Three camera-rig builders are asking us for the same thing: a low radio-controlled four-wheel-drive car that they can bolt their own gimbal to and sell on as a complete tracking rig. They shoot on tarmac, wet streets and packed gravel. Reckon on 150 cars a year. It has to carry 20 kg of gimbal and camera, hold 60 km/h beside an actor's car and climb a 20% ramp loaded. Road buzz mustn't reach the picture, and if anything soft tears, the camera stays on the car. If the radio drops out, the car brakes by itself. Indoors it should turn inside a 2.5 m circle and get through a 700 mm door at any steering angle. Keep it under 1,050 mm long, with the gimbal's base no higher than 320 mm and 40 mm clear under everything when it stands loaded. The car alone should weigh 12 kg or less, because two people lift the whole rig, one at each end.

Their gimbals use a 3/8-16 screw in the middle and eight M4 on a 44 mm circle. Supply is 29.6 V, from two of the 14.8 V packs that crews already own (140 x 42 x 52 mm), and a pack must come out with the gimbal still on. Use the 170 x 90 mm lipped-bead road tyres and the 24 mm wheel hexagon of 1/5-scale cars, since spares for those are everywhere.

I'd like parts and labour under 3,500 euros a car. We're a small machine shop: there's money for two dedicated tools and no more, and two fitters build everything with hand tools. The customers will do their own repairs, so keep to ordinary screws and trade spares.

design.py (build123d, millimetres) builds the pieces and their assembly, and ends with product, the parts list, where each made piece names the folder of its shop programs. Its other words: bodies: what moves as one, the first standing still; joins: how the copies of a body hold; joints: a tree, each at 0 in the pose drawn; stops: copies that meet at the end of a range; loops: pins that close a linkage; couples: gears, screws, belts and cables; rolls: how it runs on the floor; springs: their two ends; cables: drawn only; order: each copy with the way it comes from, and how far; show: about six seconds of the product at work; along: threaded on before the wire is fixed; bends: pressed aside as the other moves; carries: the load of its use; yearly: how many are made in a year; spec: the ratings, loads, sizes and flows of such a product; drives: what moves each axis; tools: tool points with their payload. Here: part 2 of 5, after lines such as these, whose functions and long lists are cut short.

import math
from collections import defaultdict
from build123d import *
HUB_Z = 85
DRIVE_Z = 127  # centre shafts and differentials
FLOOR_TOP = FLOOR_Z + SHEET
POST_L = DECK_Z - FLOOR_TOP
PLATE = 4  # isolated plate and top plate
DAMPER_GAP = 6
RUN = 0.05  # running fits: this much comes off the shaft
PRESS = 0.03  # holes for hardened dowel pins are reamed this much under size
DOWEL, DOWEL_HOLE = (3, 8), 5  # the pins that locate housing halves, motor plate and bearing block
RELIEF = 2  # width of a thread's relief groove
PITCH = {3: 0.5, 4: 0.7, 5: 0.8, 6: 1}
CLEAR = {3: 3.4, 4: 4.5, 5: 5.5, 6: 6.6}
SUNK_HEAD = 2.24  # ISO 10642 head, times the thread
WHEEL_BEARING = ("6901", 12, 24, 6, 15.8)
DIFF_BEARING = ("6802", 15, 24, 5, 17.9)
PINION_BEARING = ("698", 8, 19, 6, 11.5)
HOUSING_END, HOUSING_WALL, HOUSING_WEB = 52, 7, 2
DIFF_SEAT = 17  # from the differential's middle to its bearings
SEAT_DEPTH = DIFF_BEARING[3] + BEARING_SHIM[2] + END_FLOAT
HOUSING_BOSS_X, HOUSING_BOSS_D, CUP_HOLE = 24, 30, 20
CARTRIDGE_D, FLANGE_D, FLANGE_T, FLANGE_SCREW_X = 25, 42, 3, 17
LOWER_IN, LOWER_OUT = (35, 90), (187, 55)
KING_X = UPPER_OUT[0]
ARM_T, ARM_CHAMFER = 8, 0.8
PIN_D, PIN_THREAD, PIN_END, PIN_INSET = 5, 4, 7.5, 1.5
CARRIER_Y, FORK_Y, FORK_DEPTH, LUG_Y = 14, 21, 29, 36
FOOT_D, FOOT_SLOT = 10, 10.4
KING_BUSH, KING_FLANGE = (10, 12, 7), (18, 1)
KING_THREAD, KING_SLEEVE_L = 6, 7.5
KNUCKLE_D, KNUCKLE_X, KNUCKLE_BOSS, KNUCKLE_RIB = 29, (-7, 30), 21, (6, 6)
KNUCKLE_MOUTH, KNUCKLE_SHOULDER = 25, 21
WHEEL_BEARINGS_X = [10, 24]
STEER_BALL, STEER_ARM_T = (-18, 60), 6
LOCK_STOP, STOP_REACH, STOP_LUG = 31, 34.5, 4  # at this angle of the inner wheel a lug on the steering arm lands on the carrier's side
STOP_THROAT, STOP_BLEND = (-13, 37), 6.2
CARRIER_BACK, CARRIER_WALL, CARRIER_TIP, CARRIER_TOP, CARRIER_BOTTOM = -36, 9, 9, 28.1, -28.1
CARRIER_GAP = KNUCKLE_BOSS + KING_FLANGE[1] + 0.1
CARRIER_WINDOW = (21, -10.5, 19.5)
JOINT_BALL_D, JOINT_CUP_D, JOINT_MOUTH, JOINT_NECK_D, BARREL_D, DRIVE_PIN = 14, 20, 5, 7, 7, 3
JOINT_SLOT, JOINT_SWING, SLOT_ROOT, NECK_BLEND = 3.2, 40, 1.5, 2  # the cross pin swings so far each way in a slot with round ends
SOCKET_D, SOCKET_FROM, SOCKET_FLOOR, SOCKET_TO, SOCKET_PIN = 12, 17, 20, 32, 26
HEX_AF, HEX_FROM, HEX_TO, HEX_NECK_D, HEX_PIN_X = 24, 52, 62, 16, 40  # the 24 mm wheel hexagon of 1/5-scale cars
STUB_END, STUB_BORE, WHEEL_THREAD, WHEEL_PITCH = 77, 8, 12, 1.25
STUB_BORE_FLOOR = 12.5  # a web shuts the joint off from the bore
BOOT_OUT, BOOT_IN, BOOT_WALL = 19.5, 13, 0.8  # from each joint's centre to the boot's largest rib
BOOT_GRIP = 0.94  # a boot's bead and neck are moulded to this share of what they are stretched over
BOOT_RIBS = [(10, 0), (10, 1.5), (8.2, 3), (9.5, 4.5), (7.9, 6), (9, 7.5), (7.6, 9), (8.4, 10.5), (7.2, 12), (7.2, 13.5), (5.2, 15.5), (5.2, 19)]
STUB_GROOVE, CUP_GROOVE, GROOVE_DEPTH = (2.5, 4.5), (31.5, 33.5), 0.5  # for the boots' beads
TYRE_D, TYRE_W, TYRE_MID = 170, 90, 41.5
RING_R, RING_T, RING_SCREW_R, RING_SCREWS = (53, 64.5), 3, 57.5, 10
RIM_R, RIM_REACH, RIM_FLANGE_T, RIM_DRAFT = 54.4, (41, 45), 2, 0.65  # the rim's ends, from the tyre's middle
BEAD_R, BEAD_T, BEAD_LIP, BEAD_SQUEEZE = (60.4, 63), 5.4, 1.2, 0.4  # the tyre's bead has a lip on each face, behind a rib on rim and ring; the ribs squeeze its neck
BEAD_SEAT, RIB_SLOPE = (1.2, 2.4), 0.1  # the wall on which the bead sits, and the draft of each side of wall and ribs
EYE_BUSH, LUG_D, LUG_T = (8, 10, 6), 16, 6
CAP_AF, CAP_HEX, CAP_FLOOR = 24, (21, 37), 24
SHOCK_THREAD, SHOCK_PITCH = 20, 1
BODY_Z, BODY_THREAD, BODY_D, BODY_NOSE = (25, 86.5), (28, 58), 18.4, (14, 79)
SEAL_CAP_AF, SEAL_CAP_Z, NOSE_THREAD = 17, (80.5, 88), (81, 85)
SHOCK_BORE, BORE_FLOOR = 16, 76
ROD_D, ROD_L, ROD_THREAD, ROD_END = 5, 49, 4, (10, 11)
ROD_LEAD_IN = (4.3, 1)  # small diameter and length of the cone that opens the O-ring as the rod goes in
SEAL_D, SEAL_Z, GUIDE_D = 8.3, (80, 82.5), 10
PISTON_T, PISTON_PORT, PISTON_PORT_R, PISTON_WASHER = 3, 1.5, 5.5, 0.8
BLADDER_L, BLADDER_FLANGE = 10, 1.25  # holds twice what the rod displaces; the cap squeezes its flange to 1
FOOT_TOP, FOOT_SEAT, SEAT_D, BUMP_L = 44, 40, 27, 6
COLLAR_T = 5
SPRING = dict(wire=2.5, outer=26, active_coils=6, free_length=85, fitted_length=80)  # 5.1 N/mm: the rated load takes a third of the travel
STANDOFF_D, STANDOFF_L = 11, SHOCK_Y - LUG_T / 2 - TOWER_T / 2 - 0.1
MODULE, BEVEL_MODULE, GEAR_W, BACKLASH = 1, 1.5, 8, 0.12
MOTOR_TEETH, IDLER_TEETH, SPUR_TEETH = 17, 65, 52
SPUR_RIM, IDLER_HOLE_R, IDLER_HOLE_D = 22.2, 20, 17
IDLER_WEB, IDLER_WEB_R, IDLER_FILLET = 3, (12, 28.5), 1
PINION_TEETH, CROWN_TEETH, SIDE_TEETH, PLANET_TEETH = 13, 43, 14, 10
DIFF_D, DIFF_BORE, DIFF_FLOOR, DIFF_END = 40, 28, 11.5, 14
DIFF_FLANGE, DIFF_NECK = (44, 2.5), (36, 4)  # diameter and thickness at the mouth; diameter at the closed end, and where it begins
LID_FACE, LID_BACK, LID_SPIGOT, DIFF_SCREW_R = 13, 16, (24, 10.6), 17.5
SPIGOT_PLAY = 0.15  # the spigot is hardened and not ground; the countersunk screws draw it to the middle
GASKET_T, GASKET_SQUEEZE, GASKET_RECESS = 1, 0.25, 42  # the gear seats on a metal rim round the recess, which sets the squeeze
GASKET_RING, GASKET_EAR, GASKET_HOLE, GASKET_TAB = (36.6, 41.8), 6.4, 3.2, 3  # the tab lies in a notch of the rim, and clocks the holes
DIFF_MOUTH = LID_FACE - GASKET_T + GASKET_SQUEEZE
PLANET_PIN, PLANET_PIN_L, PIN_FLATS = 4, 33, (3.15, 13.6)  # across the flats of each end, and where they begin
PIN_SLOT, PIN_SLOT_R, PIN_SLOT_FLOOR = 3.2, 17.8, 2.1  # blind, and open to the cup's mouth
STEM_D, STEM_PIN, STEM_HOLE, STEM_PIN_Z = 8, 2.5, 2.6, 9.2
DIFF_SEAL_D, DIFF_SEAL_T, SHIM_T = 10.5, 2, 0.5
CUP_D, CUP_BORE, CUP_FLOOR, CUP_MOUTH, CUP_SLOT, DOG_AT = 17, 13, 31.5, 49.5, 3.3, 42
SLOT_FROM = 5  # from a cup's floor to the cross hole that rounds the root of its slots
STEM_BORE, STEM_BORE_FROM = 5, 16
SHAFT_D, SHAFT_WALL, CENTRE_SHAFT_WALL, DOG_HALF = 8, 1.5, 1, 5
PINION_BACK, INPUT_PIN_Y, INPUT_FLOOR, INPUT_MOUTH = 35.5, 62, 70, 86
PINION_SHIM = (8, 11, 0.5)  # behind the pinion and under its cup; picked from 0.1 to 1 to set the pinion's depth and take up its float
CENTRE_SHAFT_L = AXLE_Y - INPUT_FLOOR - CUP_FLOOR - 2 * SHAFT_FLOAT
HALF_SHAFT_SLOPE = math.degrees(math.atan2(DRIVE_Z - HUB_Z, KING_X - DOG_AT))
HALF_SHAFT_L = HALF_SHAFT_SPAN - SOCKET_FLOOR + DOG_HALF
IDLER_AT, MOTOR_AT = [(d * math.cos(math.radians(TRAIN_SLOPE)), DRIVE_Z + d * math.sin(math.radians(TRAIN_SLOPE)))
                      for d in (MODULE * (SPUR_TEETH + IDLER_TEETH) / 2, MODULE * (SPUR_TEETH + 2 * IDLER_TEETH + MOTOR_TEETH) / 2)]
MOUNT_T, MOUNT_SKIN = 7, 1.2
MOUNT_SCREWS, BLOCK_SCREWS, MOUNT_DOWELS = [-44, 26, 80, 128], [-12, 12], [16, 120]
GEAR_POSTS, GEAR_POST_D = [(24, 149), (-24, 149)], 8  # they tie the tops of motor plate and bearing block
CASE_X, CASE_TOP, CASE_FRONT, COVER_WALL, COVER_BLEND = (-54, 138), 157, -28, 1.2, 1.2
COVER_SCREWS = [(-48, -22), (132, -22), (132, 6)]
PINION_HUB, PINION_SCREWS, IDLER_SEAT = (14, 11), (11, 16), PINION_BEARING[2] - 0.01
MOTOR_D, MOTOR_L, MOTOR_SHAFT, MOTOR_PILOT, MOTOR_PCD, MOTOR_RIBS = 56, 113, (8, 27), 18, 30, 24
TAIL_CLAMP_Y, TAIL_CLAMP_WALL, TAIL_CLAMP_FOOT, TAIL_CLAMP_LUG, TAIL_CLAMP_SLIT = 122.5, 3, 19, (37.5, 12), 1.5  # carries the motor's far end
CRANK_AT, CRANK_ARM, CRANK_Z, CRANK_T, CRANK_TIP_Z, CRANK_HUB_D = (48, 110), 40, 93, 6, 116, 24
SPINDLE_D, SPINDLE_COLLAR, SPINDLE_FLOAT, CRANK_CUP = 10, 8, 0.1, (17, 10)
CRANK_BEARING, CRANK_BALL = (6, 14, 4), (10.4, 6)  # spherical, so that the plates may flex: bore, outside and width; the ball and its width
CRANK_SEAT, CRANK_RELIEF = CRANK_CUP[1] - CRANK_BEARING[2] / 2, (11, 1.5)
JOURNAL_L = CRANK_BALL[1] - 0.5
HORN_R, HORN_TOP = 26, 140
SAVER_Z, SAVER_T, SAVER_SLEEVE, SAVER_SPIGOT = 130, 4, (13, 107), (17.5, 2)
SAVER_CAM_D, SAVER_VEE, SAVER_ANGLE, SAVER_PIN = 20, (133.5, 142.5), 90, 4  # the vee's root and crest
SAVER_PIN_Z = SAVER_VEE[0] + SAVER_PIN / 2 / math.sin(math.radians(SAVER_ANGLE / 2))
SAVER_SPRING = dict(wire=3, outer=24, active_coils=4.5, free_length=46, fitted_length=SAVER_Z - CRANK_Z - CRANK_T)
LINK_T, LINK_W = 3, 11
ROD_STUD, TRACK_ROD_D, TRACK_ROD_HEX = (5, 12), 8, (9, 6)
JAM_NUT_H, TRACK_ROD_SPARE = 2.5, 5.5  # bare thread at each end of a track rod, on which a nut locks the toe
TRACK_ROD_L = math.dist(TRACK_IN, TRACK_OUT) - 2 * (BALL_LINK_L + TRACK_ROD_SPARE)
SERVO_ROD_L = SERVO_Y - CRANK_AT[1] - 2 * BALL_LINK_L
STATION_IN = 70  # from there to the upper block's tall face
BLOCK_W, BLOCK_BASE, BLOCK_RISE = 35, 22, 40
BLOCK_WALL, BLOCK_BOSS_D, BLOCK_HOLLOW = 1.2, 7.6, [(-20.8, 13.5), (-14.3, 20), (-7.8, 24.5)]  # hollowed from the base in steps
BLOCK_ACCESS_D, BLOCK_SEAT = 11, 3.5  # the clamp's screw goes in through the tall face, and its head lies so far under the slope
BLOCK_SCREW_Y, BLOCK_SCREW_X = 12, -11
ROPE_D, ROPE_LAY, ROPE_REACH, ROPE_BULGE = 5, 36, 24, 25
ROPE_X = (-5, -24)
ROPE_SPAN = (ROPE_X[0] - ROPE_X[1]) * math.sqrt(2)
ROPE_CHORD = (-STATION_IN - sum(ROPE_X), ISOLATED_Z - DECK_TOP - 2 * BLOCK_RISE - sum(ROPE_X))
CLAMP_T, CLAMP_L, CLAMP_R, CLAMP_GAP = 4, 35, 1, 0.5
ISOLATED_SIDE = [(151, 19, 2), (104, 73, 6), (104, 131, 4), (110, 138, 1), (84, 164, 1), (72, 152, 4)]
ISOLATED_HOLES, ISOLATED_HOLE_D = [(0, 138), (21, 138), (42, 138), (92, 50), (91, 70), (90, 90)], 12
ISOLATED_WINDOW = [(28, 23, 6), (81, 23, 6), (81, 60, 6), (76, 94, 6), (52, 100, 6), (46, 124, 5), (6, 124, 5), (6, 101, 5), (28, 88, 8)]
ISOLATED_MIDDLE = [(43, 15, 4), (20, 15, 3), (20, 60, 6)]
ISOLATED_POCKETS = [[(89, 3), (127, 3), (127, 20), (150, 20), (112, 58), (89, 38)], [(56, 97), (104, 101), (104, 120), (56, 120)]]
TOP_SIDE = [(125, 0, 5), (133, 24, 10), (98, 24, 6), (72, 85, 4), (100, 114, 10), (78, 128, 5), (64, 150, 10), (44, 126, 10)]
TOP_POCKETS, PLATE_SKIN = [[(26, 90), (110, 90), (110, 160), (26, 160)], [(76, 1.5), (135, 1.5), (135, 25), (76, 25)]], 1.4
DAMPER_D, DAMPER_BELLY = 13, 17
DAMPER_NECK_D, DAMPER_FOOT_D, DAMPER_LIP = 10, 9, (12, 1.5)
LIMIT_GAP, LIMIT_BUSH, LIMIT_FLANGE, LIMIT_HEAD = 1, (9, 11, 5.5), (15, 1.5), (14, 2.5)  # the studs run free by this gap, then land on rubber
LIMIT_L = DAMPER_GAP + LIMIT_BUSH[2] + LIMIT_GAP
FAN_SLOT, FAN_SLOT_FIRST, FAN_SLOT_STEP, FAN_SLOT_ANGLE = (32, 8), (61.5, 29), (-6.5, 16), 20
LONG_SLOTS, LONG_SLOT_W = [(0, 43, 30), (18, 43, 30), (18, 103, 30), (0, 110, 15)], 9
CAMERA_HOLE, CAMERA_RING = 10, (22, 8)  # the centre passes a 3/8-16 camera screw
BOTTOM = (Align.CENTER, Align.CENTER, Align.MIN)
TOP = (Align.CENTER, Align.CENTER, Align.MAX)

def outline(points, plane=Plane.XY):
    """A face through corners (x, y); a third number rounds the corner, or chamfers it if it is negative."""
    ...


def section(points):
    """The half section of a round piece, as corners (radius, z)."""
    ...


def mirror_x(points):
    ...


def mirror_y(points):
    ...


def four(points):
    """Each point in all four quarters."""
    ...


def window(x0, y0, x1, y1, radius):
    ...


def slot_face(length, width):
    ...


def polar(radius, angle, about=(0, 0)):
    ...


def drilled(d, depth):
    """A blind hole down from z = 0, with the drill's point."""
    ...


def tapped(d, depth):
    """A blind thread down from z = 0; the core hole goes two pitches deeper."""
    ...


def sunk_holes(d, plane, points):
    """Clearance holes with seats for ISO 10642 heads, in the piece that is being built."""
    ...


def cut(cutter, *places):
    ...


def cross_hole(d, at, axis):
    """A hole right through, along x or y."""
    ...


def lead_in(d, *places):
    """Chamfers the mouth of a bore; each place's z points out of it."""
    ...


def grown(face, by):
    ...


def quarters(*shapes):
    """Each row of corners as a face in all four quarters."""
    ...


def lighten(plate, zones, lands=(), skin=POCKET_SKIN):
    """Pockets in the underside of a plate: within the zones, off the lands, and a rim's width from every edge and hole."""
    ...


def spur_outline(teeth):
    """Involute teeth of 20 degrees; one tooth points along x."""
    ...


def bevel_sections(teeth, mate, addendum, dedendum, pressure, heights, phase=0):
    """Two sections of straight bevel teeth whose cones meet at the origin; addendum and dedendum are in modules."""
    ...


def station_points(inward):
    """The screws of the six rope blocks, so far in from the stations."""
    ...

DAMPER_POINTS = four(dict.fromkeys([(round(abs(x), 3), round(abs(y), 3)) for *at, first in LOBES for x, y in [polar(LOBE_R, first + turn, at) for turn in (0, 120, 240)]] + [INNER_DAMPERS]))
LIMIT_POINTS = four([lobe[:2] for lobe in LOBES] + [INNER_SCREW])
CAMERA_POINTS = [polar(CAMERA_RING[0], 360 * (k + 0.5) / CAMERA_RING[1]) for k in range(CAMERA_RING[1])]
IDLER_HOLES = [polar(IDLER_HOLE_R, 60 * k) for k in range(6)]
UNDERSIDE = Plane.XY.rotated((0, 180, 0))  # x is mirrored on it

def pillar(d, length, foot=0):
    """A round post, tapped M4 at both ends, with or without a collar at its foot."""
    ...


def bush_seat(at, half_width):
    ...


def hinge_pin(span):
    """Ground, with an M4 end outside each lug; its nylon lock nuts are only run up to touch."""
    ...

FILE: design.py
def make_outer_hinge_pin():
    return hinge_pin(2 * FORK_Y)


CARRIER_PIN = (LOWER_OUT[0] - KING_X, LOWER_OUT[1] - HUB_Z)


def make_hub_carrier():
    inside, (pin_x, pin_z) = CARRIER_BACK + CARRIER_WALL, CARRIER_PIN
    with BuildPart() as carrier:
        extrude(outline([(CARRIER_TIP, CARRIER_TOP), (CARRIER_BACK, CARRIER_TOP, 12), (CARRIER_BACK, CARRIER_BOTTOM, 12), (pin_x - 7, CARRIER_BOTTOM, 3.2), (pin_x - 5, pin_z - 5, 4), (pin_x + 4.2, pin_z - 5, 3),
                         (pin_x + 4.2, CARRIER_BOTTOM, 3.2), (CARRIER_TIP, CARRIER_BOTTOM), (CARRIER_TIP, -CARRIER_GAP), (inside, -CARRIER_GAP, 6), (inside, CARRIER_GAP, 6), (CARRIER_TIP, CARRIER_GAP)], Plane.XZ), CARRIER_Y, both=True)
        chamfer(carrier.edges().group_by(Axis.Y)[0] + carrier.edges().group_by(Axis.Y)[-1], ARM_CHAMFER)
        extrude(outline(mirror_y([(CARRIER_TIP, 7.5, 5), (-4, CARRIER_Y, 6), (CARRIER_BACK, CARRIER_Y)])), 40, both=True, mode=Mode.INTERSECT)
        width, low, high = CARRIER_WINDOW
        extrude(Plane.YZ.offset(CARRIER_BACK) * window(-width / 2, low, width / 2, high, 6), 2 * CARRIER_WALL, mode=Mode.SUBTRACT)
        Hole(KING_BUSH[1] / 2)
        bush_seat((pin_x, 0, pin_z), CARRIER_Y)
    return carrier.part


def make_knuckle():
    """The same piece serves on the other side, upside down."""
    (first, last), (rib_x, rib_y), (ball_x, ball_y) = KNUCKLE_X, KNUCKLE_RIB, STEER_BALL
    root = KNUCKLE_D / 2 + 6
    stop = [(*tuple(Vector(-STOP_REACH, y).rotate(Axis.Z, -LOCK_STOP))[:2], 1) for y in (CARRIER_Y + STOP_LUG, CARRIER_Y)]
    stop_root = (CARRIER_Y - first * math.sin(math.radians(LOCK_STOP))) / math.cos(math.radians(LOCK_STOP))
    with BuildPart() as knuckle:
        with BuildSketch(Plane.YZ.offset(first)) as end:
            Circle(KNUCKLE_D / 2)
            Rectangle(2 * rib_y, 2 * KNUCKLE_BOSS)
            Rectangle(root, STEER_ARM_T, align=(Align.MIN, Align.CENTER))
            fillet([v for v in end.vertices() if abs(math.hypot(v.X, v.Y) - KNUCKLE_D / 2) < 0.01], 4.2)
        extrude(amount=rib_x - first)
        extrude(outline([(rib_x, root), (ball_x + 4, ball_y + 5, 4), (ball_x - 7, ball_y + 5, 4), (*STOP_THROAT, STOP_BLEND), *stop,
                         (first, stop_root, STOP_BLEND), (first, KNUCKLE_D / 2), (rib_x, KNUCKLE_D / 2)]), STEER_ARM_T / 2, both=True)
        with Locations(Rot(0, 90, 0)):
            Cylinder(KNUCKLE_D / 2, last, align=BOTTOM)
        (inner, outer), seat, width = WHEEL_BEARINGS_X, WHEEL_BEARING[2] / 2, WHEEL_BEARING[3]
        revolve(outline([(first, 0), (first, KNUCKLE_MOUTH / 2), (inner, KNUCKLE_MOUTH / 2), (inner, seat), (inner + width, seat), (inner + width, KNUCKLE_SHOULDER / 2),
                         (outer, KNUCKLE_SHOULDER / 2), (outer, seat), (last, seat), (last, 0)]), Axis.X, mode=Mode.SUBTRACT)
        lead_in(2 * seat, Pos(inner, 0, 0) * Rot(0, -90, 0), Pos(last, 0, 0) * Rot(0, 90, 0))
        Hole(KING_THREAD / 2)
        with Locations(STEER_BALL):
            Hole(4 / 2)
    return knuckle.part


def make_king_pin_sleeve():
    return ring(KING_THREAD + 0.1, KING_BUSH[0] - RUN, KING_SLEEVE_L, 0.2)


# ---- Shock absorber
def make_shock_cap():
    (hex_from, hex_to), corner = CAP_HEX, CAP_AF / math.sqrt(3)
    core = (SHOCK_THREAD - SHOCK_PITCH) / 2
    with BuildPart() as cap:
        with BuildSketch(Plane.XY.offset(-hex_to)):
            RegularPolygon(corner, 6)
        extrude(amount=hex_to + LUG_D / 2)
        revolve(section([(0, LUG_D / 2), (LUG_D / 2, LUG_D / 2, LUG_D / 2 - 1), (LUG_D / 2, -hex_from), (corner + 0.5, -hex_from, -2.5), (corner + 0.5, -hex_to, -1.5), (SHOCK_THREAD / 2, -hex_to),
                         (SHOCK_THREAD / 2, 1 - BODY_THREAD[0]), (core, 1 - BODY_THREAD[0]), (core, -CAP_FLOOR), (0, -CAP_FLOOR)]), mode=Mode.INTERSECT)
        with Locations(*[(0, side * (LUG_T + LUG_D) / 2, -hex_from) for side in (-1, 1)]):
            Box(2 * LUG_D, LUG_D, hex_to, align=BOTTOM, mode=Mode.SUBTRACT)
        cross_hole(EYE_BUSH[1], (0, 0, 0), "y")
        lead_in(EYE_BUSH[1], Pos(0, LUG_T / 2, 0) * Rot(-90, 0, 0))
    return cap.part


def make_shock_body():
    (top, end), (thread_from, thread_to), (nose_d, nose_from) = BODY_Z, BODY_THREAD, BODY_NOSE
    neck = nose_d / 2 - 0.75 * SHOCK_PITCH
    with BuildPart() as body:
        revolve(section([(SHOCK_BORE / 2, -top), (BODY_D / 2, -top), (BODY_D / 2, -thread_from), (SHOCK_THREAD / 2, -thread_from, -0.6), (SHOCK_THREAD / 2, -thread_to, -0.6), (BODY_D / 2, -thread_to),
                         (BODY_D / 2, -nose_from, -1), (neck, -nose_from), (neck, -NOSE_THREAD[0]), (nose_d / 2, -NOSE_THREAD[0]), (nose_d / 2, -NOSE_THREAD[1], -0.5), (neck, -NOSE_THREAD[1]), (neck, -end),
                         (GUIDE_D / 2, -end), (GUIDE_D / 2, -SEAL_Z[1]), (SEAL_D / 2, -SEAL_Z[1]), (SEAL_D / 2, -SEAL_Z[0]),
                         (ROD_D / 2, -SEAL_Z[0]), (ROD_D / 2, -BORE_FLOOR), (SHOCK_BORE / 2, -BORE_FLOOR)]))
    return body.part


def ring(bore, outside, height, chamfer_size=0, bore_chamfer=0):
    with BuildPart() as piece:
        revolve(section([(bore / 2, 0, -bore_chamfer), (outside / 2, 0, -chamfer_size), (outside / 2, height, -chamfer_size), (bore / 2, height, -bore_chamfer)]))
    return piece.part


def make_rod_guide():
    return ring(ROD_D, GUIDE_D - RUN, BODY_Z[1] - SEAL_Z[1], 0.4)


def make_seal_cap():
    """Holds the rod guide, and with it the O-ring, in the body."""
    (mouth, end), corner, thread, core = SEAL_CAP_Z, SEAL_CAP_AF / math.sqrt(3), BODY_NOSE[0] / 2, (BODY_NOSE[0] - SHOCK_PITCH) / 2
    with BuildPart() as cap:
        with BuildSketch(Plane.XY.offset(-end)):
            RegularPolygon(corner, 6)
        extrude(amount=end - mouth)
        revolve(section([(CLEAR[5] / 2, -end), (corner + 0.5, -end, -1.5), (corner + 0.5, -mouth, -1.5), (thread, -mouth), (thread, -NOSE_THREAD[1]), (core, -NOSE_THREAD[1]), (core, -BODY_Z[1]),
                         (CLEAR[5] / 2, -BODY_Z[1])]), mode=Mode.INTERSECT)
    return cap.part


def make_spring_collar():
    with BuildPart() as collar:
        add(ring(SHOCK_THREAD, SEAT_D, COLLAR_T, 0.5))
        with Locations(Pos(0, 0, COLLAR_T / 2) * Rot(0, 90, 0)):  # for the screw that locks the setting
            Cylinder(3 / 2, SEAT_D, align=BOTTOM, mode=Mode.SUBTRACT)
    return collar.part


def stud_end(d, length, shoulder):
    """Corners of a male thread with its relief, out from a shoulder."""
    relief = d / 2 - 0.75 * PITCH[d]
    return [(relief, shoulder), (relief, shoulder + RELIEF), (d / 2, shoulder + RELIEF), (d / 2, shoulder + length, -0.5), (0, shoulder + length)]


def make_shock_rod():
    below = [(r, -z, *rest) for r, z, *rest in reversed(stud_end(ROD_THREAD, ROD_END[1], 0))]
    with BuildPart() as rod:
        revolve(section([*below, (ROD_LEAD_IN[0] / 2, 0), ((ROD_D - RUN) / 2, ROD_LEAD_IN[1]), ((ROD_D - RUN) / 2, ROD_L),
                         (ROD_THREAD / 2, ROD_L), (ROD_THREAD / 2, ROD_L + ROD_END[0], -0.5), (0, ROD_L + ROD_END[0])]))
    return rod.part


def make_piston():
    with BuildPart() as piston:
        add(ring(ROD_THREAD + 0.1, SHOCK_BORE - 2 * RUN, PISTON_T, 0.4))
        with PolarLocations(PISTON_PORT_R, 2):
            Hole(PISTON_PORT / 2)
    return piston.part


def make_shock_foot():
    spigot = SPRING["outer"] / 2 - SPRING["wire"] - 0.3
    with BuildPart() as foot:
        revolve(section([(0, -6), (FOOT_D / 2, -6, -1.5), (FOOT_D / 2, 7), (3.5, 9), (3.5, FOOT_SEAT - 11), (FOOT_D / 2, FOOT_SEAT - 4), (SEAT_D / 2, FOOT_SEAT - 1.2), (SEAT_D / 2, FOOT_SEAT), (spigot, FOOT_SEAT), (spigot, FOOT_SEAT + 2, -0.5),
                         (FOOT_D / 2, FOOT_SEAT + 2), (FOOT_D / 2, FOOT_TOP), (0, FOOT_TOP)]))
        cut(tapped(ROD_THREAD, ROD_END[1] + 1.5), Pos(0, 0, FOOT_TOP))
        cross_hole(PIN_D, (0, 0, 0), "y")
    return foot.part


def make_shock_spring():
    return ring(SPRING["outer"] - 2 * SPRING["wire"], SPRING["outer"], SPRING["fitted_length"])


def make_standoff():
    end = STANDOFF_L + LUG_T + 0.2
    with BuildPart() as standoff:
        revolve(section([(2.6, 0), (STANDOFF_D / 2, 0, -0.4), (STANDOFF_D / 2, STANDOFF_L, -0.4), ((EYE_BUSH[0] - RUN) / 2, STANDOFF_L), ((EYE_BUSH[0] - RUN) / 2, end, -0.3), (2.6, end)]))
    return standoff.part


def make_bladder():
    with BuildPart() as bladder:
        revolve(section([(BODY_D / 2, 0), (BODY_D / 2, -BLADDER_FLANGE), (7.6, -BLADDER_FLANGE), (7.6, -BLADDER_L, 3), (0, -BLADDER_L), (0, 0.8 - BLADDER_L), (6.8, 0.8 - BLADDER_L, 2), (6.8, 0)]))
    return bladder.part


def make_bump_stop():
    return ring(ROD_D - 0.2, 11, BUMP_L, 1)


# ---- Differentials, about their own axis
JOURNAL_END = DIFF_SEAT + DIFF_BEARING[3]


def journal(back):
    """Corners from a back face, over the bearing's journal and through the bore, to the O-ring's recess."""
    shoulder, seat = DIFF_BEARING[4] / 2 - 0.2, DIFF_BEARING[1] / 2
    return [(shoulder, back), (shoulder, DIFF_SEAT), (seat, DIFF_SEAT), (seat, JOURNAL_END, -0.4), (STEM_D / 2, JOURNAL_END),
            (STEM_D / 2, DIFF_FLOOR + DIFF_SEAL_T), (DIFF_SEAL_D / 2, DIFF_FLOOR + DIFF_SEAL_T), (DIFF_SEAL_D / 2, DIFF_FLOOR)]


def lid_section(rim):
    """A gear that closes the cup: its rim, then its journal and spigot, all below z = 0."""
    outside, (inside, tip) = (DIFF_BORE - SPIGOT_PLAY) / 2, LID_SPIGOT
    return section([(r, -z, *rest) for r, z, *rest in [*rim, *journal(LID_BACK), (inside / 2, DIFF_FLOOR), (inside / 2, tip), (outside, tip), (outside, LID_FACE)]])


DIFF_SCREWS = [polar(DIFF_SCREW_R, 45 + 90 * k) for k in range(4)]


def make_differential_cup():
    (flange_d, flange_t), (neck_d, neck_from) = DIFF_FLANGE, DIFF_NECK
    with BuildPart() as cup:
        revolve(section([(DIFF_BORE / 2, -DIFF_MOUTH, -0.3), (GASKET_RECESS / 2, -DIFF_MOUTH), (GASKET_RECESS / 2, -LID_FACE), (flange_d / 2, -LID_FACE), (flange_d / 2, flange_t - LID_FACE), (DIFF_D / 2, flange_t - LID_FACE),
                         (DIFF_D / 2, neck_from, -1), (neck_d / 2, neck_from), (neck_d / 2, DIFF_END, -1), *journal(DIFF_END), (DIFF_BORE / 2, DIFF_FLOOR)]))
        cut(tapped(3, 10), *[Pos(x, y, -DIFF_MOUTH) * Rot(180, 0, 0) for x, y in DIFF_SCREWS])
        with BuildSketch(Plane.XY.offset(PIN_SLOT_FLOOR)):
            for angle in (0, 90):
                RectangleRounded(2 * PIN_SLOT_R, PIN_SLOT, SLOT_ROOT, rotation=angle)
        extrude(amount=-LID_BACK, mode=Mode.SUBTRACT)
        with Locations((GASKET_RECESS / 2, 0, -DIFF_MOUTH)):
            Box(4, GASKET_TAB + 0.2, GASKET_T, align=TOP, mode=Mode.SUBTRACT)
        with Locations(Pos(DIFF_BORE / 2 - 1, 0, STEM_PIN_Z) * Rot(0, 90, 0)):  # oil filler; the stem's pin goes in through it
            Cylinder(4 / 2, DIFF_D / 2, align=BOTTOM, mode=Mode.SUBTRACT)
    return cup.part


def make_differential_gasket():
    """An unbroken ring outside the pins' slots, with an ear round each screw."""
    inside, outside = GASKET_RING
    with BuildPart() as gasket:
        with BuildSketch():
            Circle(outside / 2)
            Circle(inside / 2, mode=Mode.SUBTRACT)
            with Locations((outside / 2, 0)):
                Rectangle(DIFF_FLANGE[0] - outside, GASKET_TAB)
            with Locations(*DIFF_SCREWS):
                Circle(GASKET_EAR / 2)
                Circle(GASKET_HOLE / 2, mode=Mode.SUBTRACT)
        extrude(amount=GASKET_T)
    return gasket.part


def make_spur_gear():
    rim, outside = SPUR_RIM, MODULE * SPUR_TEETH
    with BuildPart() as gear:
        extrude(Pos(0, 0, -JOURNAL_END) * spur_outline(SPUR_TEETH), JOURNAL_END)
        revolve(lid_section([(rim, LID_FACE), (rim, LID_BACK - GEAR_W), (outside, LID_BACK - GEAR_W), (outside, LID_BACK)]), mode=Mode.INTERSECT)
        sunk_holes(3, UNDERSIDE.offset(LID_BACK), DIFF_SCREWS)
    return gear.part


def make_idler_gear():
    hub, rim = IDLER_WEB_R
    with BuildPart() as gear:
        extrude(spur_outline(IDLER_TEETH), GEAR_W)
        with Locations((0, 0, GEAR_W)):
            CounterBoreHole(PINION_BEARING[2] / 2 - 1.5, IDLER_SEAT / 2, PINION_BEARING[3])
        lead_in(IDLER_SEAT, Pos(0, 0, GEAR_W))
        revolve(section([(hub, IDLER_WEB, IDLER_FILLET), (rim, IDLER_WEB, IDLER_FILLET), (rim, GEAR_W), (hub, GEAR_W)]), mode=Mode.SUBTRACT)
        with Locations(*IDLER_HOLES):
            Hole(IDLER_HOLE_D / 2)
    return gear.part


def make_motor_pinion():
    hub_d, hub_l = PINION_HUB
    with BuildPart() as gear:
        extrude(spur_outline(MOTOR_TEETH), GEAR_W)
        revolve(section([(0, GEAR_W), (hub_d / 2, GEAR_W), (hub_d / 2, GEAR_W + hub_l, -0.5), (0, GEAR_W + hub_l)]))
        Hole(MOTOR_SHAFT[0] / 2)
        with Locations(*[Pos(0, 0, z) * Rot(0, 90, 0) for z in PINION_SCREWS]):
            Cylinder(4 / 2, hub_d, align=BOTTOM, mode=Mode.SUBTRACT)
    return gear.part

def make_idler_stud():
    """A bolt right through it clamps the bearing's inner ring and the collar to the plate."""
    bore, collar, seat = PINION_BEARING[1], PINION_BEARING[4] - 0.1, DIFF_SEAT - LID_BACK + GEAR_W - PINION_BEARING[3]
    low, top = 0.3 - MOUNT_T, seat + PINION_BEARING[3] - 0.3
    with BuildPart() as stud:
        revolve(section([(2.6, low), (bore / 2, low, -0.4), (bore / 2, 0), (collar / 2, 0), (collar / 2, seat), (bore / 2, seat), (bore / 2, top, -0.3), (2.6, top)]))
    return stud.part


def make_crown_wheel():
    with BuildPart() as crown:
        loft(bevel_sections(CROWN_TEETH, PINION_TEETH, 0.75, 1.3, 20, (-5, -JOURNAL_END - 1), 90 + 180 / CROWN_TEETH), ruled=True)
        revolve(lid_section([(23.3, LID_FACE), (23.3, 5.5), (32.7, 8), (31, 13), (25, LID_BACK)]), mode=Mode.INTERSECT)
        sunk_holes(3, UNDERSIDE.offset(LID_BACK), DIFF_SCREWS)
    return crown.part


def make_bevel_pinion():
    shoulder, back = PINION_BEARING[4] / 2 - 0.1, PINION_BACK - PINION_SHIM[2]
    with BuildPart() as pinion:
        loft(bevel_sections(PINION_TEETH, CROWN_TEETH, 1, 1.1, 20, (23.6, 34), 180), ruled=True)
        revolve(section([(0, 23), (11.5, 23), (11.5, 32), (7.5, 33.5), (0, 33.5)]), mode=Mode.INTERSECT)
        revolve(section([(0, 33), (shoulder, 33), (shoulder, back), (PINION_BEARING[1] / 2, back), (PINION_BEARING[1] / 2, INPUT_FLOOR - 2.5, -0.5), (0, INPUT_FLOOR - 2.5)]))
        cross_hole(DRIVE_PIN, (0, 0, INPUT_PIN_Y), "x")
    return pinion.part


def make_side_gear():
    back = DIFF_FLOOR - SHIM_T
    with BuildPart() as gear:
        loft(bevel_sections(SIDE_TEETH, PLANET_TEETH, 0.8, 1.05, 25, (4, back + 1), 180 / SIDE_TEETH), ruled=True)
        revolve(section([(STEM_D / 2, 4.6), (11.3, 4.6), (11.3, 6.5), (8, back), (STEM_D / 2, back)]), mode=Mode.INTERSECT)
        with Locations((0, 0, STEM_PIN_Z - STEM_PIN / 2)):
            Box(13, STEM_HOLE, 5, align=BOTTOM, mode=Mode.SUBTRACT)
    return gear.part


def make_planet_gear():
    with BuildPart() as gear:
        loft(bevel_sections(PLANET_TEETH, SIDE_TEETH, 0.8, 1.05, 25, (6.5, DIFF_BORE / 2)), ruled=True)
        Sphere(DIFF_BORE / 2 - 0.1, mode=Mode.INTERSECT)
        Hole((PLANET_PIN + RUN) / 2)
    return gear.part


def make_planet_pin():
    """Two of them cross, notch in notch; the notch opens toward x."""
    across, start = PIN_FLATS
    with BuildPart() as pin:
        revolve(section(mirror_y([(PLANET_PIN / 2, PLANET_PIN_L / 2, -0.8), (0, PLANET_PIN_L / 2)])))
        Box(PLANET_PIN, 2 * PLANET_PIN, PLANET_PIN + RUN, align=(Align.MIN, Align.CENTER, Align.CENTER), mode=Mode.SUBTRACT)
        with Locations(*[(0, y, z) for y, z in four([((across + PLANET_PIN) / 2, start + PLANET_PIN / 2)])]):
            Box(PLANET_PIN, PLANET_PIN, PLANET_PIN, mode=Mode.SUBTRACT)
    return pin.part


def dog_cup(corners, floor, mouth, pin_d, pin_z):
    """A slotted cup for a ball end; corners run from its back to its outside."""
    with BuildPart() as cup:
        revolve(section([*corners, (CUP_D / 2, mouth, -0.4), (CUP_BORE / 2, mouth, -1), (CUP_BORE / 2, floor, 0.5), (0, floor)]))
        with Locations((0, 0, floor + SLOT_FROM)):
            Box(CUP_SLOT, 2 * CUP_D, mouth, align=BOTTOM, mode=Mode.SUBTRACT)
        cross_hole(CUP_SLOT, (0, 0, floor + SLOT_FROM), "y")
        cross_hole(pin_d, (0, 0, pin_z), "x")
    return cup.part


def boot_groove(radius, start, end):
    return [(radius, start), (radius - GROOVE_DEPTH, start), (radius - GROOVE_DEPTH, end), (radius, end)]


def make_output_cup():
    stem, neck = (STEM_D - RUN) / 2, JOURNAL_END + 0.1
    with BuildPart() as cup:
        add(dog_cup([(0, 5), (stem, 5, -0.5), (stem, neck), (5.5, neck), (5.5, CUP_FLOOR - 5), (CUP_D / 2, CUP_FLOOR - 1.5), *boot_groove(CUP_D / 2, *CUP_GROOVE)], CUP_FLOOR, CUP_MOUTH, STEM_HOLE, STEM_PIN_Z))
        cut(drilled(STEM_BORE, CUP_FLOOR - STEM_BORE_FROM), Pos(0, 0, CUP_FLOOR))
    return cup.part


def make_input_cup():
    nose, bore, collar = HOUSING_END + FLANGE_T + PINION_SHIM[2], PINION_BEARING[1] / 2, PINION_BEARING[4] / 2 - 0.1
    return dog_cup([(0, INPUT_FLOOR - 2), (bore, INPUT_FLOOR - 2), (bore, nose), (collar, nose), (collar, nose + 1), (7, nose + 2), (7, INPUT_FLOOR - 3.5), (CUP_D / 2, INPUT_FLOOR - 1.5)], INPUT_FLOOR, INPUT_MOUTH, DRIVE_PIN, INPUT_PIN_Y)


def make_pinion_cartridge():
    outside, seat, width, face = (CARTRIDGE_D - RUN) / 2, PINION_BEARING[2] / 2, PINION_BEARING[3], HOUSING_END + FLANGE_T
    with BuildPart() as cartridge:
        revolve(section([(seat, PINION_BACK, -0.3), (outside, PINION_BACK, -0.5), (outside, HOUSING_END), (FLANGE_D / 2, HOUSING_END), (FLANGE_D / 2, face, -0.5), (seat, face, -0.3),
                         (seat, face - width), (seat - 1.5, face - width), (seat - 1.5, PINION_BACK + width), (seat, PINION_BACK + width)]))
        sunk_holes(3, Plane.XY.offset(face), mirror_x([(FLANGE_SCREW_X, 0)]))
    return cartridge.part


# ---- Shafts and hubs
DOG_HOLE = DRIVE_PIN - PRESS
CENTRE_SHAFT_PINS = [(DOG_HOLE, DOG_HALF), (DOG_HOLE, CENTRE_SHAFT_L - DOG_HALF)]
HALF_SHAFT_PINS = [(DRIVE_PIN, SOCKET_PIN - SOCKET_FLOOR), (DOG_HOLE, HALF_SHAFT_L - DOG_HALF)]


def drive_tube(length, wall, pins):
    with BuildPart() as tube:
        add(ring(SHAFT_D - 2 * wall, SHAFT_D, length))
        for d, z in pins:
            cross_hole(d, (0, 0, z), "y")
    return tube.part


def make_centre_shaft():
    return drive_tube(CENTRE_SHAFT_L, CENTRE_SHAFT_WALL, CENTRE_SHAFT_PINS)


def make_half_shaft():
    return drive_tube(HALF_SHAFT_L, SHAFT_WALL, HALF_SHAFT_PINS)


def make_dog_ball():
    with BuildPart() as ball:
        Sphere(CUP_BORE / 2 - RUN)
        Cylinder(CUP_BORE, 2 * DOG_HALF - 0.6, mode=Mode.INTERSECT)
        Hole(SHAFT_D / 2)
        cross_hole(DOG_HOLE, (0, 0, 0), "y")
    return ball.part


def make_joint_ball():
    """The slot fans out to both sides and leaves the tip closed, so that the two cheeks hold each other."""
    half = JOINT_SLOT / 2
    with BuildPart() as ball:
        with BuildSketch(Plane.XZ) as profile:
            Circle(JOINT_BALL_D / 2 - RUN)
            split(bisect_by=Plane.YZ)
            add(outline([(0, 0), (JOINT_NECK_D / 2, 0), (JOINT_NECK_D / 2, SOCKET_FROM - 2.5), (SOCKET_D / 2, SOCKET_FROM), (SOCKET_D / 2, SOCKET_TO, -0.4), (SHAFT_D / 2, SOCKET_TO), (SHAFT_D / 2, SOCKET_FLOOR), (0, SOCKET_FLOOR)]))
            fillet([v for v in profile.vertices() if abs(v.X - JOINT_NECK_D / 2) < 0.01 and v.Y < JOINT_BALL_D / 2], NECK_BLEND)
        revolve()
        for side in (1, -1):
            extrude(Rot(0, side * JOINT_SWING, 0) * (Plane.YZ * window(-half, -half, half, half, SLOT_ROOT)), JOINT_BALL_D, both=True, mode=Mode.SUBTRACT)
            extrude(outline([(0, 0), *[polar(side * JOINT_BALL_D, way * JOINT_SWING) for way in (1, -1)]], Plane.XZ), half, both=True, mode=Mode.SUBTRACT)
        cross_hole(BARREL_D, (0, 0, 0), "y")
        cross_hole(DRIVE_PIN, (0, 0, SOCKET_PIN), "y")
    return ball.part


def make_joint_barrel():
    with BuildPart() as barrel:
        revolve(section(mirror_y([((BARREL_D - RUN) / 2, 6.4, -0.8), (0, 6.4)])))
        cross_hole(DRIVE_PIN + RUN, (0, 0, 0), "x")
    return barrel.part


def make_stub_axle():
    seat, shoulder, back = WHEEL_BEARING[1] / 2, WHEEL_BEARING[4] / 2 - 0.2, WHEEL_BEARINGS_X[0]
    with BuildPart() as stub:
        revolve(section([(JOINT_BALL_D / 2, -JOINT_MOUTH, -2), (JOINT_CUP_D / 2, -JOINT_MOUTH, -0.3), *boot_groove(JOINT_CUP_D / 2, *STUB_GROOVE), (JOINT_CUP_D / 2, back - 1, -1), (shoulder, back - 1),
                         (shoulder, back), (seat, back), (seat, STUB_END, -1.2), (0, STUB_END), (0, JOINT_BALL_D / 2), (JOINT_BALL_D / 2, JOINT_BALL_D / 2)]))
        cut(drilled(STUB_BORE, STUB_END - STUB_BORE_FLOOR), Pos(0, 0, STUB_END))
        cross_hole(DRIVE_PIN - PRESS, (0, 0, 0), "x")
        cross_hole(4, (0, 0, HEX_PIN_X), "x")
    return stub.part


def make_wheel_hexagon():
    corner, nose, bore = HEX_AF / math.sqrt(3), KNUCKLE_X[1], WHEEL_BEARING[1] / 2
    with BuildPart() as hexagon:
        with BuildSketch(Plane.XY.offset(nose)):
            RegularPolygon(corner, 6)
        extrude(amount=HEX_TO - nose)
        revolve(section([(bore, nose), (WHEEL_BEARING[4] / 2 - 0.2, nose), (WHEEL_BEARING[4] / 2 - 0.2, nose + 1), (HEX_NECK_D / 2, nose + 2), (HEX_NECK_D / 2, HEX_FROM), (corner + 0.5, HEX_FROM, -1.5),
                         (corner + 0.5, HEX_TO, -1.5), (bore, HEX_TO)]), mode=Mode.INTERSECT)
        cross_hole(4, (0, 0, HEX_PIN_X), "x")
    return hexagon.part


def make_wheel_spacer():
    """Carries the wheel nut's pull from one inner ring to the other."""
    return ring(WHEEL_BEARING[1] + 0.2, 15, WHEEL_BEARINGS_X[1] - WHEEL_BEARINGS_X[0] - WHEEL_BEARING[3])


def boot(cup_d, groove, bore, mouth, ribs):
    """Bent as it sits, about the joint's centre: the sleeve's bead lies in the cup's groove, and the bellows run along z to a neck that grips the shaft."""
    tilt, bead, outside = Rot(0, -HALF_SHAFT_SLOPE, 0), BOOT_GRIP * (cup_d / 2 - GROOVE_DEPTH), bore / 2 + BOOT_WALL
    grip = BOOT_GRIP * SHAFT_D / 2
    (first_r, first_z), (*bellows, (_, neck), (_, end)) = ribs[0], ribs
    with BuildPart() as piece:
        with Locations(tilt):
            add(Solid.revolve(section([(bead, groove[0]), (outside, groove[0]), (outside, mouth), (bore / 2, mouth), (bore / 2, groove[1]), (bead, groove[1])]), 360, Axis.Z))
        for wall, mode in ((0, Mode.ADD), (BOOT_WALL, Mode.SUBTRACT)):
            loft([place * Face(Wire.make_circle(radius - wall)) for place, radius in ((tilt * Pos(0, 0, mouth), outside), (Pos(0, 0, first_z), first_r))], ruled=True, mode=mode)
        revolve(section([*ribs, (grip, end), (grip, neck), *[(r - BOOT_WALL, z) for r, z in reversed(bellows)]]))
    return piece.part


def make_outer_boot():
    return boot(JOINT_CUP_D, (-STUB_GROOVE[1], -STUB_GROOVE[0]), JOINT_CUP_D, JOINT_MOUTH + 1, [(8, 10), (6.5, 12.5), (9, 15), (7.6, 17), *[(r, BOOT_OUT + z) for r, z in BOOT_RIBS]])


def make_inner_boot():
    return boot(CUP_D, [x - DOG_AT for x in CUP_GROOVE], CUP_D + 2, CUP_MOUTH - DOG_AT + 1, [(r, BOOT_IN + z) for r, z in BOOT_RIBS])


# ---- Gear case
def case_outline(inset=0):
    (left, right), top = CASE_X, CASE_TOP - inset
    return outline([(left + inset, FLOOR_TOP), (right - inset, FLOOR_TOP), (right - inset, top, 5 - inset), (left + inset, top, 5 - inset)])


MOUNT_POCKETS = [[(x, z, 4.5) for x, z in corners] for corners in (
    [(-51, 95), (-38, 95), (-38, 85), (11, 85), (11, 95), (32, 95), (32, 85), (74, 85), (74, 109), (-17, 109), (-17, 142), (-31, 142), (-31, 154), (-51, 154)],
    [(17, 130), (78, 130), (84, 136), (120, 136), (120, 95), (135, 95), (135, 154), (31, 154), (31, 142), (17, 142)],
    [(86, 85), (114, 85), (114, 95), (86, 95)])]
BLOCK_SIDE = [(17, FLOOR_TOP), (17, 135, 8), (29.5, 144, 5), (29.5, 154.5, 5), (19, 154.5, 5), (11, 143, 8)]
BLOCK_RECESS = [(-12, 95, 4.5), (12, 95, 4.5), (12, 110, 4.5), (-12, 110, 4.5)]
MOTOR_SCREWS = [polar(MOTOR_PCD / 2, 45 + 90 * k, MOTOR_AT) for k in range(4)]


def foot_holes(screws, dowels=()):
    """In the edge on which a plate of the gear case stands."""
    for cutter, places in ((tapped(4, 9), screws), (drilled(DOWEL[0] - PRESS, DOWEL_HOLE + 1), dowels)):
        for x in places:
            cut(cutter, Pos(x, FLOOR_TOP, MOUNT_T / 2) * Rot(90, 0, 0))


def make_motor_plate():
    """Lies on its motor side; y is the car's z."""
    with BuildPart() as plate:
        extrude(case_outline(), MOUNT_T)
        extrude([outline(corners, Plane.XY.offset(MOUNT_SKIN)) for corners in MOUNT_POCKETS], MOUNT_T, mode=Mode.SUBTRACT)
        with Locations((0, DRIVE_Z, MOUNT_T)):
            CounterBoreHole(CUP_HOLE / 2, DIFF_BEARING[2] / 2, SEAT_DEPTH)
        lead_in(DIFF_BEARING[2], Pos(0, DRIVE_Z, MOUNT_T))
        with Locations(IDLER_AT):
            Hole(PINION_BEARING[1] / 2)
        with Locations(MOTOR_AT):
            Hole(MOTOR_PILOT / 2)
        sunk_holes(4, Plane.XY.offset(MOUNT_T), MOTOR_SCREWS)
        sunk_holes(4, UNDERSIDE, GEAR_POSTS)
        foot_holes(MOUNT_SCREWS, MOUNT_DOWELS)
    return plate.part


def make_bearing_block():
    with BuildPart() as block:
        extrude(outline(mirror_x(BLOCK_SIDE)), MOUNT_T)
        extrude(outline(BLOCK_RECESS, Plane.XY.offset(MOUNT_SKIN)), MOUNT_T, mode=Mode.SUBTRACT)
        with Locations((0, DRIVE_Z, MOUNT_T)):
            CounterBoreHole(CUP_HOLE / 2, DIFF_BEARING[2] / 2, SEAT_DEPTH)
        lead_in(DIFF_BEARING[2], Pos(0, DRIVE_Z, MOUNT_T))
        sunk_holes(4, UNDERSIDE, GEAR_POSTS)
        foot_holes(BLOCK_SCREWS, [0])
    return block.part


def make_gear_post():
    return pillar(GEAR_POST_D, 2 * DIFF_SEAT)


def make_motor_clamp():
    """A slit collar on a foot, for the plain end of the motor's can; y is the car's z."""
    axis, (lug_x, lug_h), foot = MOTOR_AT[1], TAIL_CLAMP_LUG, TAIL_CLAMP_FOOT + 4
    radius = MOTOR_D / 2 + TAIL_CLAMP_WALL
    with BuildPart() as clamp:
        with BuildSketch() as side:
            with Locations((0, axis)):
                Circle(radius)
                Rectangle(lug_x + 4, lug_h, align=(Align.MIN, Align.CENTER))
                Rectangle(2 * foot, axis - FLOOR_TOP, align=(Align.CENTER, Align.MAX))
            fillet([v for v in side.vertices() if abs(math.hypot(v.X, v.Y - axis) - radius) < 0.01 and abs(v.Y - axis) > 1], 4.2)
            with Locations((0, axis)):
                Circle(MOTOR_D / 2, mode=Mode.SUBTRACT)
                Rectangle(2 * lug_x, TAIL_CLAMP_SLIT, align=(Align.MIN, Align.CENTER), mode=Mode.SUBTRACT)
        extrude(amount=MOUNT_T)
        with Locations(Pos(lug_x, axis, MOUNT_T / 2) * Rot(-90, 0, 0)):
            Cylinder(CLEAR[4] / 2, lug_h, align=BOTTOM, mode=Mode.SUBTRACT)
            Cylinder(4 / 2, lug_h, align=TOP, mode=Mode.SUBTRACT)
        foot_holes([TAIL_CLAMP_FOOT, -TAIL_CLAMP_FOOT])
    return clamp.part


def make_gear_cover():
    """Open toward the floor and the motor plate, which lies on z = 0."""
    depth = DIFF_SEAT - CASE_FRONT
    with BuildPart() as cover:
        extrude(case_outline(), depth)
        fillet([edge for edge in cover.edges().group_by(Axis.Z)[-1] if edge.center().Y > FLOOR_TOP + 1], COVER_BLEND)
        extrude(case_outline(COVER_WALL), depth - COVER_WALL, mode=Mode.SUBTRACT)
        extrude(outline(mirror_x([(CUP_HOLE / 2, FLOOR_TOP), (CUP_HOLE / 2, DRIVE_Z + CUP_HOLE / 2, 9)]), Plane.XY.offset(depth)), -COVER_WALL, mode=Mode.SUBTRACT)
        with Locations(*[Pos(x, FLOOR_TOP, DIFF_SEAT - y) * Rot(90, 0, 0) for x, y in COVER_SCREWS]):
            Box(10, 10, 10, align=TOP)
            Hole(2.3 / 2, 8)
    return cover.part


# ---- Steering
def lever(hub_d, reach, tip_d):
    """A hub at the origin and a round tip on x, joined by their tangents."""
    angle = math.degrees(math.acos((hub_d - tip_d) / 2 / reach))
    hub, tip = [[polar(d / 2, a, (x, 0)) for a in (angle, 0 if x else 180, -angle)] for d, x in ((hub_d, 0), (tip_d, reach))]
    return Face(Wire([Edge.make_three_point_arc(*hub), Edge.make_line(hub[2], tip[2]), Edge.make_three_point_arc(*tip[::-1]), Edge.make_line(tip[0], hub[0])]))


def make_bell_crank():
    height = CRANK_TIP_Z - CRANK_Z
    with BuildPart() as crank:
        extrude(lever(CRANK_HUB_D, CRANK_ARM, 11), CRANK_T)
        Cylinder(SAVER_SPIGOT[0] / 2, CRANK_T + SAVER_SPIGOT[1], align=BOTTOM)
        with Locations((CRANK_ARM, 0)):
            Cylinder(9 / 2, height, align=BOTTOM)
            Hole((4 - PITCH[4]) / 2)
        cut(tapped(4, 10), Pos(CRANK_ARM, 0, height), Pos(CRANK_ARM, 0, 0) * Rot(180, 0, 0))
        Hole(SPINDLE_D / 2)
        cross_hole(DRIVE_PIN, (0, 0, CRANK_T / 2), "y")
    return crank.part


def make_saver_arm():
    """A spring of 297 N holds the greased vee against the spindle's pin, and from 4 to 4.5 N m a blow on a wheel cams the arm down.
    After 6 mm, at 39 degrees either way, the sleeve lands on the bell crank, 1.6 before the pin would leave the flanks; so the arm always springs back."""
    (sleeve_d, sleeve_end), (spigot_d, spigot_h), (root, crest) = SAVER_SLEEVE, SAVER_SPIGOT, [z - SAVER_Z for z in SAVER_VEE]
    mouth = (crest - root) * math.tan(math.radians(SAVER_ANGLE / 2))
    with BuildPart() as arm:
        extrude(lever(CRANK_HUB_D, HORN_R, 10), SAVER_T)
        Cylinder(spigot_d / 2, spigot_h, align=TOP)
        Cylinder(sleeve_d / 2, SAVER_Z - sleeve_end, align=TOP)
        Cylinder(SAVER_CAM_D / 2, crest, align=BOTTOM)
        extrude(outline([(-mouth, crest), (0, root), (mouth, crest)], Plane.XZ), SAVER_CAM_D, both=True, mode=Mode.SUBTRACT)
        Hole(SPINDLE_D / 2)
        with Locations((HORN_R, 0)):
            Cylinder(9 / 2, HORN_TOP - SAVER_Z, align=BOTTOM)
            Hole(4 / 2)
    return arm.part


def make_crank_spindle():
    half, journal_r = POST_L / 2 - CRANK_SEAT - CRANK_BALL[1] / 2 - SPINDLE_FLOAT, (CRANK_BEARING[0] - RUN) / 2
    with BuildPart() as spindle:
        revolve(section(mirror_y([((SPINDLE_D - RUN) / 2, half - 1, -0.4), (SPINDLE_COLLAR / 2, half - 1), (SPINDLE_COLLAR / 2, half), (journal_r, half), (journal_r, half + JOURNAL_L, -0.4), (0, half + JOURNAL_L)])))
        cross_hole(DRIVE_PIN, (0, 0, CRANK_Z + CRANK_T / 2 - FLOOR_TOP - POST_L / 2), "y")
        cross_hole(SAVER_PIN - PRESS, (0, 0, SAVER_PIN_Z - FLOOR_TOP - POST_L / 2), "x")
    return spindle.part


def make_crank_cup():
    (d, height), (_, seat, width), (relief, depth) = CRANK_CUP, CRANK_BEARING, CRANK_RELIEF
    with BuildPart() as cup:
        revolve(section([(2, 0), (d / 2, 0, -0.4), (d / 2, height, -0.4), (seat / 2, height, -0.3), (seat / 2, height - width), (relief / 2, height - width), (relief / 2, height - width - depth), (2, height - width - depth)]))
    return cup.part


def make_saver_spring():
    return ring(SAVER_SPRING["outer"] - 2 * SAVER_SPRING["wire"], SAVER_SPRING["outer"], SAVER_SPRING["fitted_length"])


def make_centre_link():
    with BuildPart() as link:
        with BuildSketch():
            SlotCenterToCenter(2 * CRANK_AT[0], LINK_W)
        extrude(amount=LINK_T)
        with Locations(*mirror_x([(CRANK_AT[0], 0)])):
            Hole(PIN_D / 2)
    return link.part


def link_rod(length, spare=0):
    with BuildPart() as rod:
        revolve(section(mirror_y([(TRACK_ROD_D / 2, length / 2, -0.4), *stud_end(ROD_STUD[0], ROD_STUD[1] + spare, length / 2)])))
    return rod.part


def make_track_rod():
    across, length = TRACK_ROD_HEX
    with BuildPart() as rod:
        add(link_rod(TRACK_ROD_L, TRACK_ROD_SPARE))
        with BuildSketch():
            RegularPolygon(across / 2, 6, major_radius=False)
        extrude(amount=length / 2, both=True)
    return rod.part


def make_servo_rod():
    return link_rod(SERVO_ROD_L)


# ---- Isolators and camera deck
SLOPE = Pos(sum(ROPE_X) / 2, 0, BLOCK_RISE + sum(ROPE_X) / 2) * Rot(0, -45, 0)  # the middle of a block's slope, z pointing out
CLAMP_SCREW = SLOPE * Pos(0, 0, -BLOCK_SEAT) * Rot(180, 0, 0)


def block_hollow(toe):
    """One step of a rope block's hollow, from the tall face's wall to toe, round the bosses of the two screws."""
    side, radius = BLOCK_W / 2 - BLOCK_WALL, 2.7
    bosses = [Pos(BLOCK_SCREW_X, end * (BLOCK_SCREW_Y + 10)) * Rot(0, 0, 90) * slot_face(20, BLOCK_BOSS_D + 2 * radius) for end in (1, -1)]
    return grown((window(toe + radius, radius - side, -BLOCK_WALL - radius, side - radius, 0) - bosses).face(), radius)


def make_rope_block():
    """Its tall face lies on x = 0, and its slope rises toward it at 45 degrees."""
    toe = ROPE_X[1] - 3.5
    with BuildPart() as block:
        extrude(outline([(0, 0), (0, BLOCK_RISE - 1.5), (-1.5, BLOCK_RISE - 1.5), (toe, BLOCK_RISE + toe), (toe, BLOCK_RISE + toe - 2), (-BLOCK_BASE, 0)], Plane.XZ), BLOCK_W / 2, both=True)
        for x in ROPE_X:
            cross_hole(ROPE_D, (x, 0, BLOCK_RISE + x), "y")
        for x, ceiling in BLOCK_HOLLOW:
            extrude(block_hollow(x), ceiling, dir=(0, 0, 1), mode=Mode.SUBTRACT)
        cut(tapped(4, 9), *[Pos(BLOCK_SCREW_X, side * BLOCK_SCREW_Y, 0) * Rot(180, 0, 0) for side in (-1, 1)])
        with Locations(CLAMP_SCREW * Pos(0, 0, (BLOCK_ACCESS_D - SUNK_HEAD * 4) / 2)):
            CounterSinkHole(CLEAR[4] / 2, BLOCK_ACCESS_D / 2, depth=BLOCK_RISE, counter_sink_angle=90)
    return block.part


def make_rope_clamp():
    with BuildPart() as clamp:
        extrude(Plane.XZ * window(-CLAMP_L / 2, CLAMP_GAP, CLAMP_L / 2, CLAMP_GAP + CLAMP_T, CLAMP_R), BLOCK_W / 2, both=True)
        for side in (-1, 1):
            cross_hole(ROPE_D, (side * ROPE_SPAN / 2, 0, 0), "y")
        Hole(4 / 2)
    return clamp.part


def make_rope_loop():
    """Six strands, laid up; the ends butt under one of the two clamps, at the origin."""
    chord, straight = Vector(ROPE_CHORD[0], 0, ROPE_CHORD[1]), BLOCK_W / 2 + 1
    out = Vector(chord.Z, 0, -chord.X).normalized()
    arc = [chord * ((1 - math.cos(t)) / 2) + out * (ROPE_BULGE * math.sin(t) ** 2) + Vector(0, straight + ROPE_REACH * math.sin(t), 0) for t in [math.pi * k / 12 for k in range(13)]]
    back = [Vector(p.X, -p.Y, p.Z) for p in reversed(arc)]
    path = Wire([Edge.make_line((0, 0.3, 0), arc[0]), Edge.make_spline(arc, [(0, 1, 0), (0, -1, 0)]), Edge.make_line(arc[-1], back[0]),
                 Edge.make_spline(back, [(0, -1, 0), (0, 1, 0)]), Edge.make_line(back[-1], (0, -0.3, 0))])
    crest, valley = ROPE_D / 2, 0.46 * ROPE_D
    strands = Wire([Edge.make_three_point_arc(polar(valley, a - 30), polar(crest, a), polar(valley, a + 30)) for a in range(0, 360, 60)])
    count, across, slices = round(path.length / ROPE_LAY * 15), Vector(1, 0, 0), []
    for k in range(count + 1):
        along = path.tangent_at(k / count)
        across = (across - along * across.dot(along)).normalized()
        slices.append(Plane(path.position_at(k / count), across, along).location * Rot(0, 0, 24 * k) * strands)
    with BuildPart() as rope:
        add(Solid.make_loft(slices, ruled=True))
    return rope.part


def make_isolated_plate():
    with BuildPart() as plate:
        extrude(outline(mirror_x(mirror_y(ISOLATED_SIDE))), PLATE)
        extrude(quarters(ISOLATED_WINDOW), PLATE, mode=Mode.SUBTRACT)
        extrude(outline(mirror_x(mirror_y(ISOLATED_MIDDLE))), PLATE, mode=Mode.SUBTRACT)
        for points, d in ((four(ISOLATED_HOLES), ISOLATED_HOLE_D), (DAMPER_POINTS, DAMPER_FOOT_D), (LIMIT_POINTS, LIMIT_BUSH[1])):
            with Locations(*points):
                Hole(d / 2)
        sunk_holes(4, Plane.XY.offset(PLATE), station_points(STATION_IN + BLOCK_SCREW_X))
        lighten(plate, quarters(*ISOLATED_POCKETS), skin=PLATE_SKIN)
    return plate.part


def make_top_plate():
    fan = four([(FAN_SLOT_FIRST[0] + k * FAN_SLOT_STEP[0], FAN_SLOT_FIRST[1] + k * FAN_SLOT_STEP[1]) for k in range(4)])
    with BuildPart() as plate:
        extrude(outline(mirror_x(mirror_y(TOP_SIDE))), PLATE)
        with BuildSketch():
            with Locations(*[Location((x, y), math.copysign(FAN_SLOT_ANGLE, x * y)) for x, y in fan]):
                SlotOverall(*FAN_SLOT)
            for x, y, length in LONG_SLOTS:
                with Locations(*four([(x, y)])):
                    SlotOverall(length, LONG_SLOT_W, rotation=90)
        extrude(amount=PLATE, mode=Mode.SUBTRACT)
        Hole(CAMERA_HOLE / 2)
        with Locations(*CAMERA_POINTS):
            Hole(4 / 2)
        with Locations(*[(x, y, PLATE) for x, y in DAMPER_POINTS]):
            CounterSinkHole(DAMPER_NECK_D / 2, DAMPER_D / 2, counter_sink_angle=90)
        sunk_holes(4, Plane.XY.offset(PLATE), LIMIT_POINTS)
        lighten(plate, quarters(*TOP_POCKETS), skin=PLATE_SKIN)
    return plate.part


def make_damper():
    """It is buttoned into both plates."""
    (lip_d, lip_t), top = DAMPER_LIP, DAMPER_GAP + PLATE
    with BuildPart() as damper:
        revolve(section([(2.5, -PLATE - lip_t), (lip_d / 2, -PLATE - lip_t, -1), (lip_d / 2, -PLATE), (DAMPER_FOOT_D / 2, -PLATE), (DAMPER_FOOT_D / 2, 0), (DAMPER_BELLY / 2, 0, 1.5), (DAMPER_BELLY / 2, DAMPER_GAP, 1.5),
                         (DAMPER_NECK_D / 2, DAMPER_GAP), (DAMPER_NECK_D / 2, top - (DAMPER_D - DAMPER_NECK_D) / 2), (DAMPER_D / 2, top), (2.5, top, -0.5)]))
    return damper.part


def make_limit_stud():
    """Screwed tight under the top plate, on z = 0; it passes free through the isolated plate, and its head holds the camera down if the dampers tear."""
    (across, height), shank = LIMIT_HEAD, LIMIT_BUSH[0] / 2 - LIMIT_GAP
    corner = across / math.sqrt(3)
    with BuildPart() as stud:
        with BuildSketch():
            RegularPolygon(corner, 6)
        extrude(amount=-LIMIT_L - height)
        revolve(section([(0, 0), (shank, 0), (shank, -LIMIT_L), (corner + 0.3, -LIMIT_L, -0.8), (corner + 0.3, -LIMIT_L - height, -0.8), (0, -LIMIT_L - height)]), mode=Mode.INTERSECT)
        cut(tapped(4, 8), Pos(0, 0, 0))
    return stud.part

# ---- Wheel, about its axle
RING_POINTS = [polar(RING_SCREW_R, 360 * k / RING_SCREWS) for k in range(RING_SCREWS)]
RIM_ENDS = (TYRE_MID - RIM_REACH[0], TYRE_MID + RIM_REACH[1])


def bead_flange(end, inward):
    """Corners from the rim's end, through the bead's groove and over its rib, to the well."""
    (seat, rib), (wall, height), outside = BEAD_R, BEAD_SEAT, RING_R[1]
    corners = [(RIM_R, 0), (RIM_R, BEAD_T), (seat - wall, BEAD_T), (seat - wall + RIB_SLOPE, BEAD_T - height), (seat - RIB_SLOPE, BEAD_T - height), (seat, BEAD_T),
               (rib, BEAD_T), (rib + RIB_SLOPE, BEAD_T - BEAD_LIP), (outside - RIB_SLOPE, BEAD_T - BEAD_LIP), (outside, BEAD_T), (outside, BEAD_T + RIM_FLANGE_T - 0.3), (RIM_R, BEAD_T + RIM_FLANGE_T, 1)]
    return [(r, end + inward * depth, *rest) for r, depth, *rest in corners]
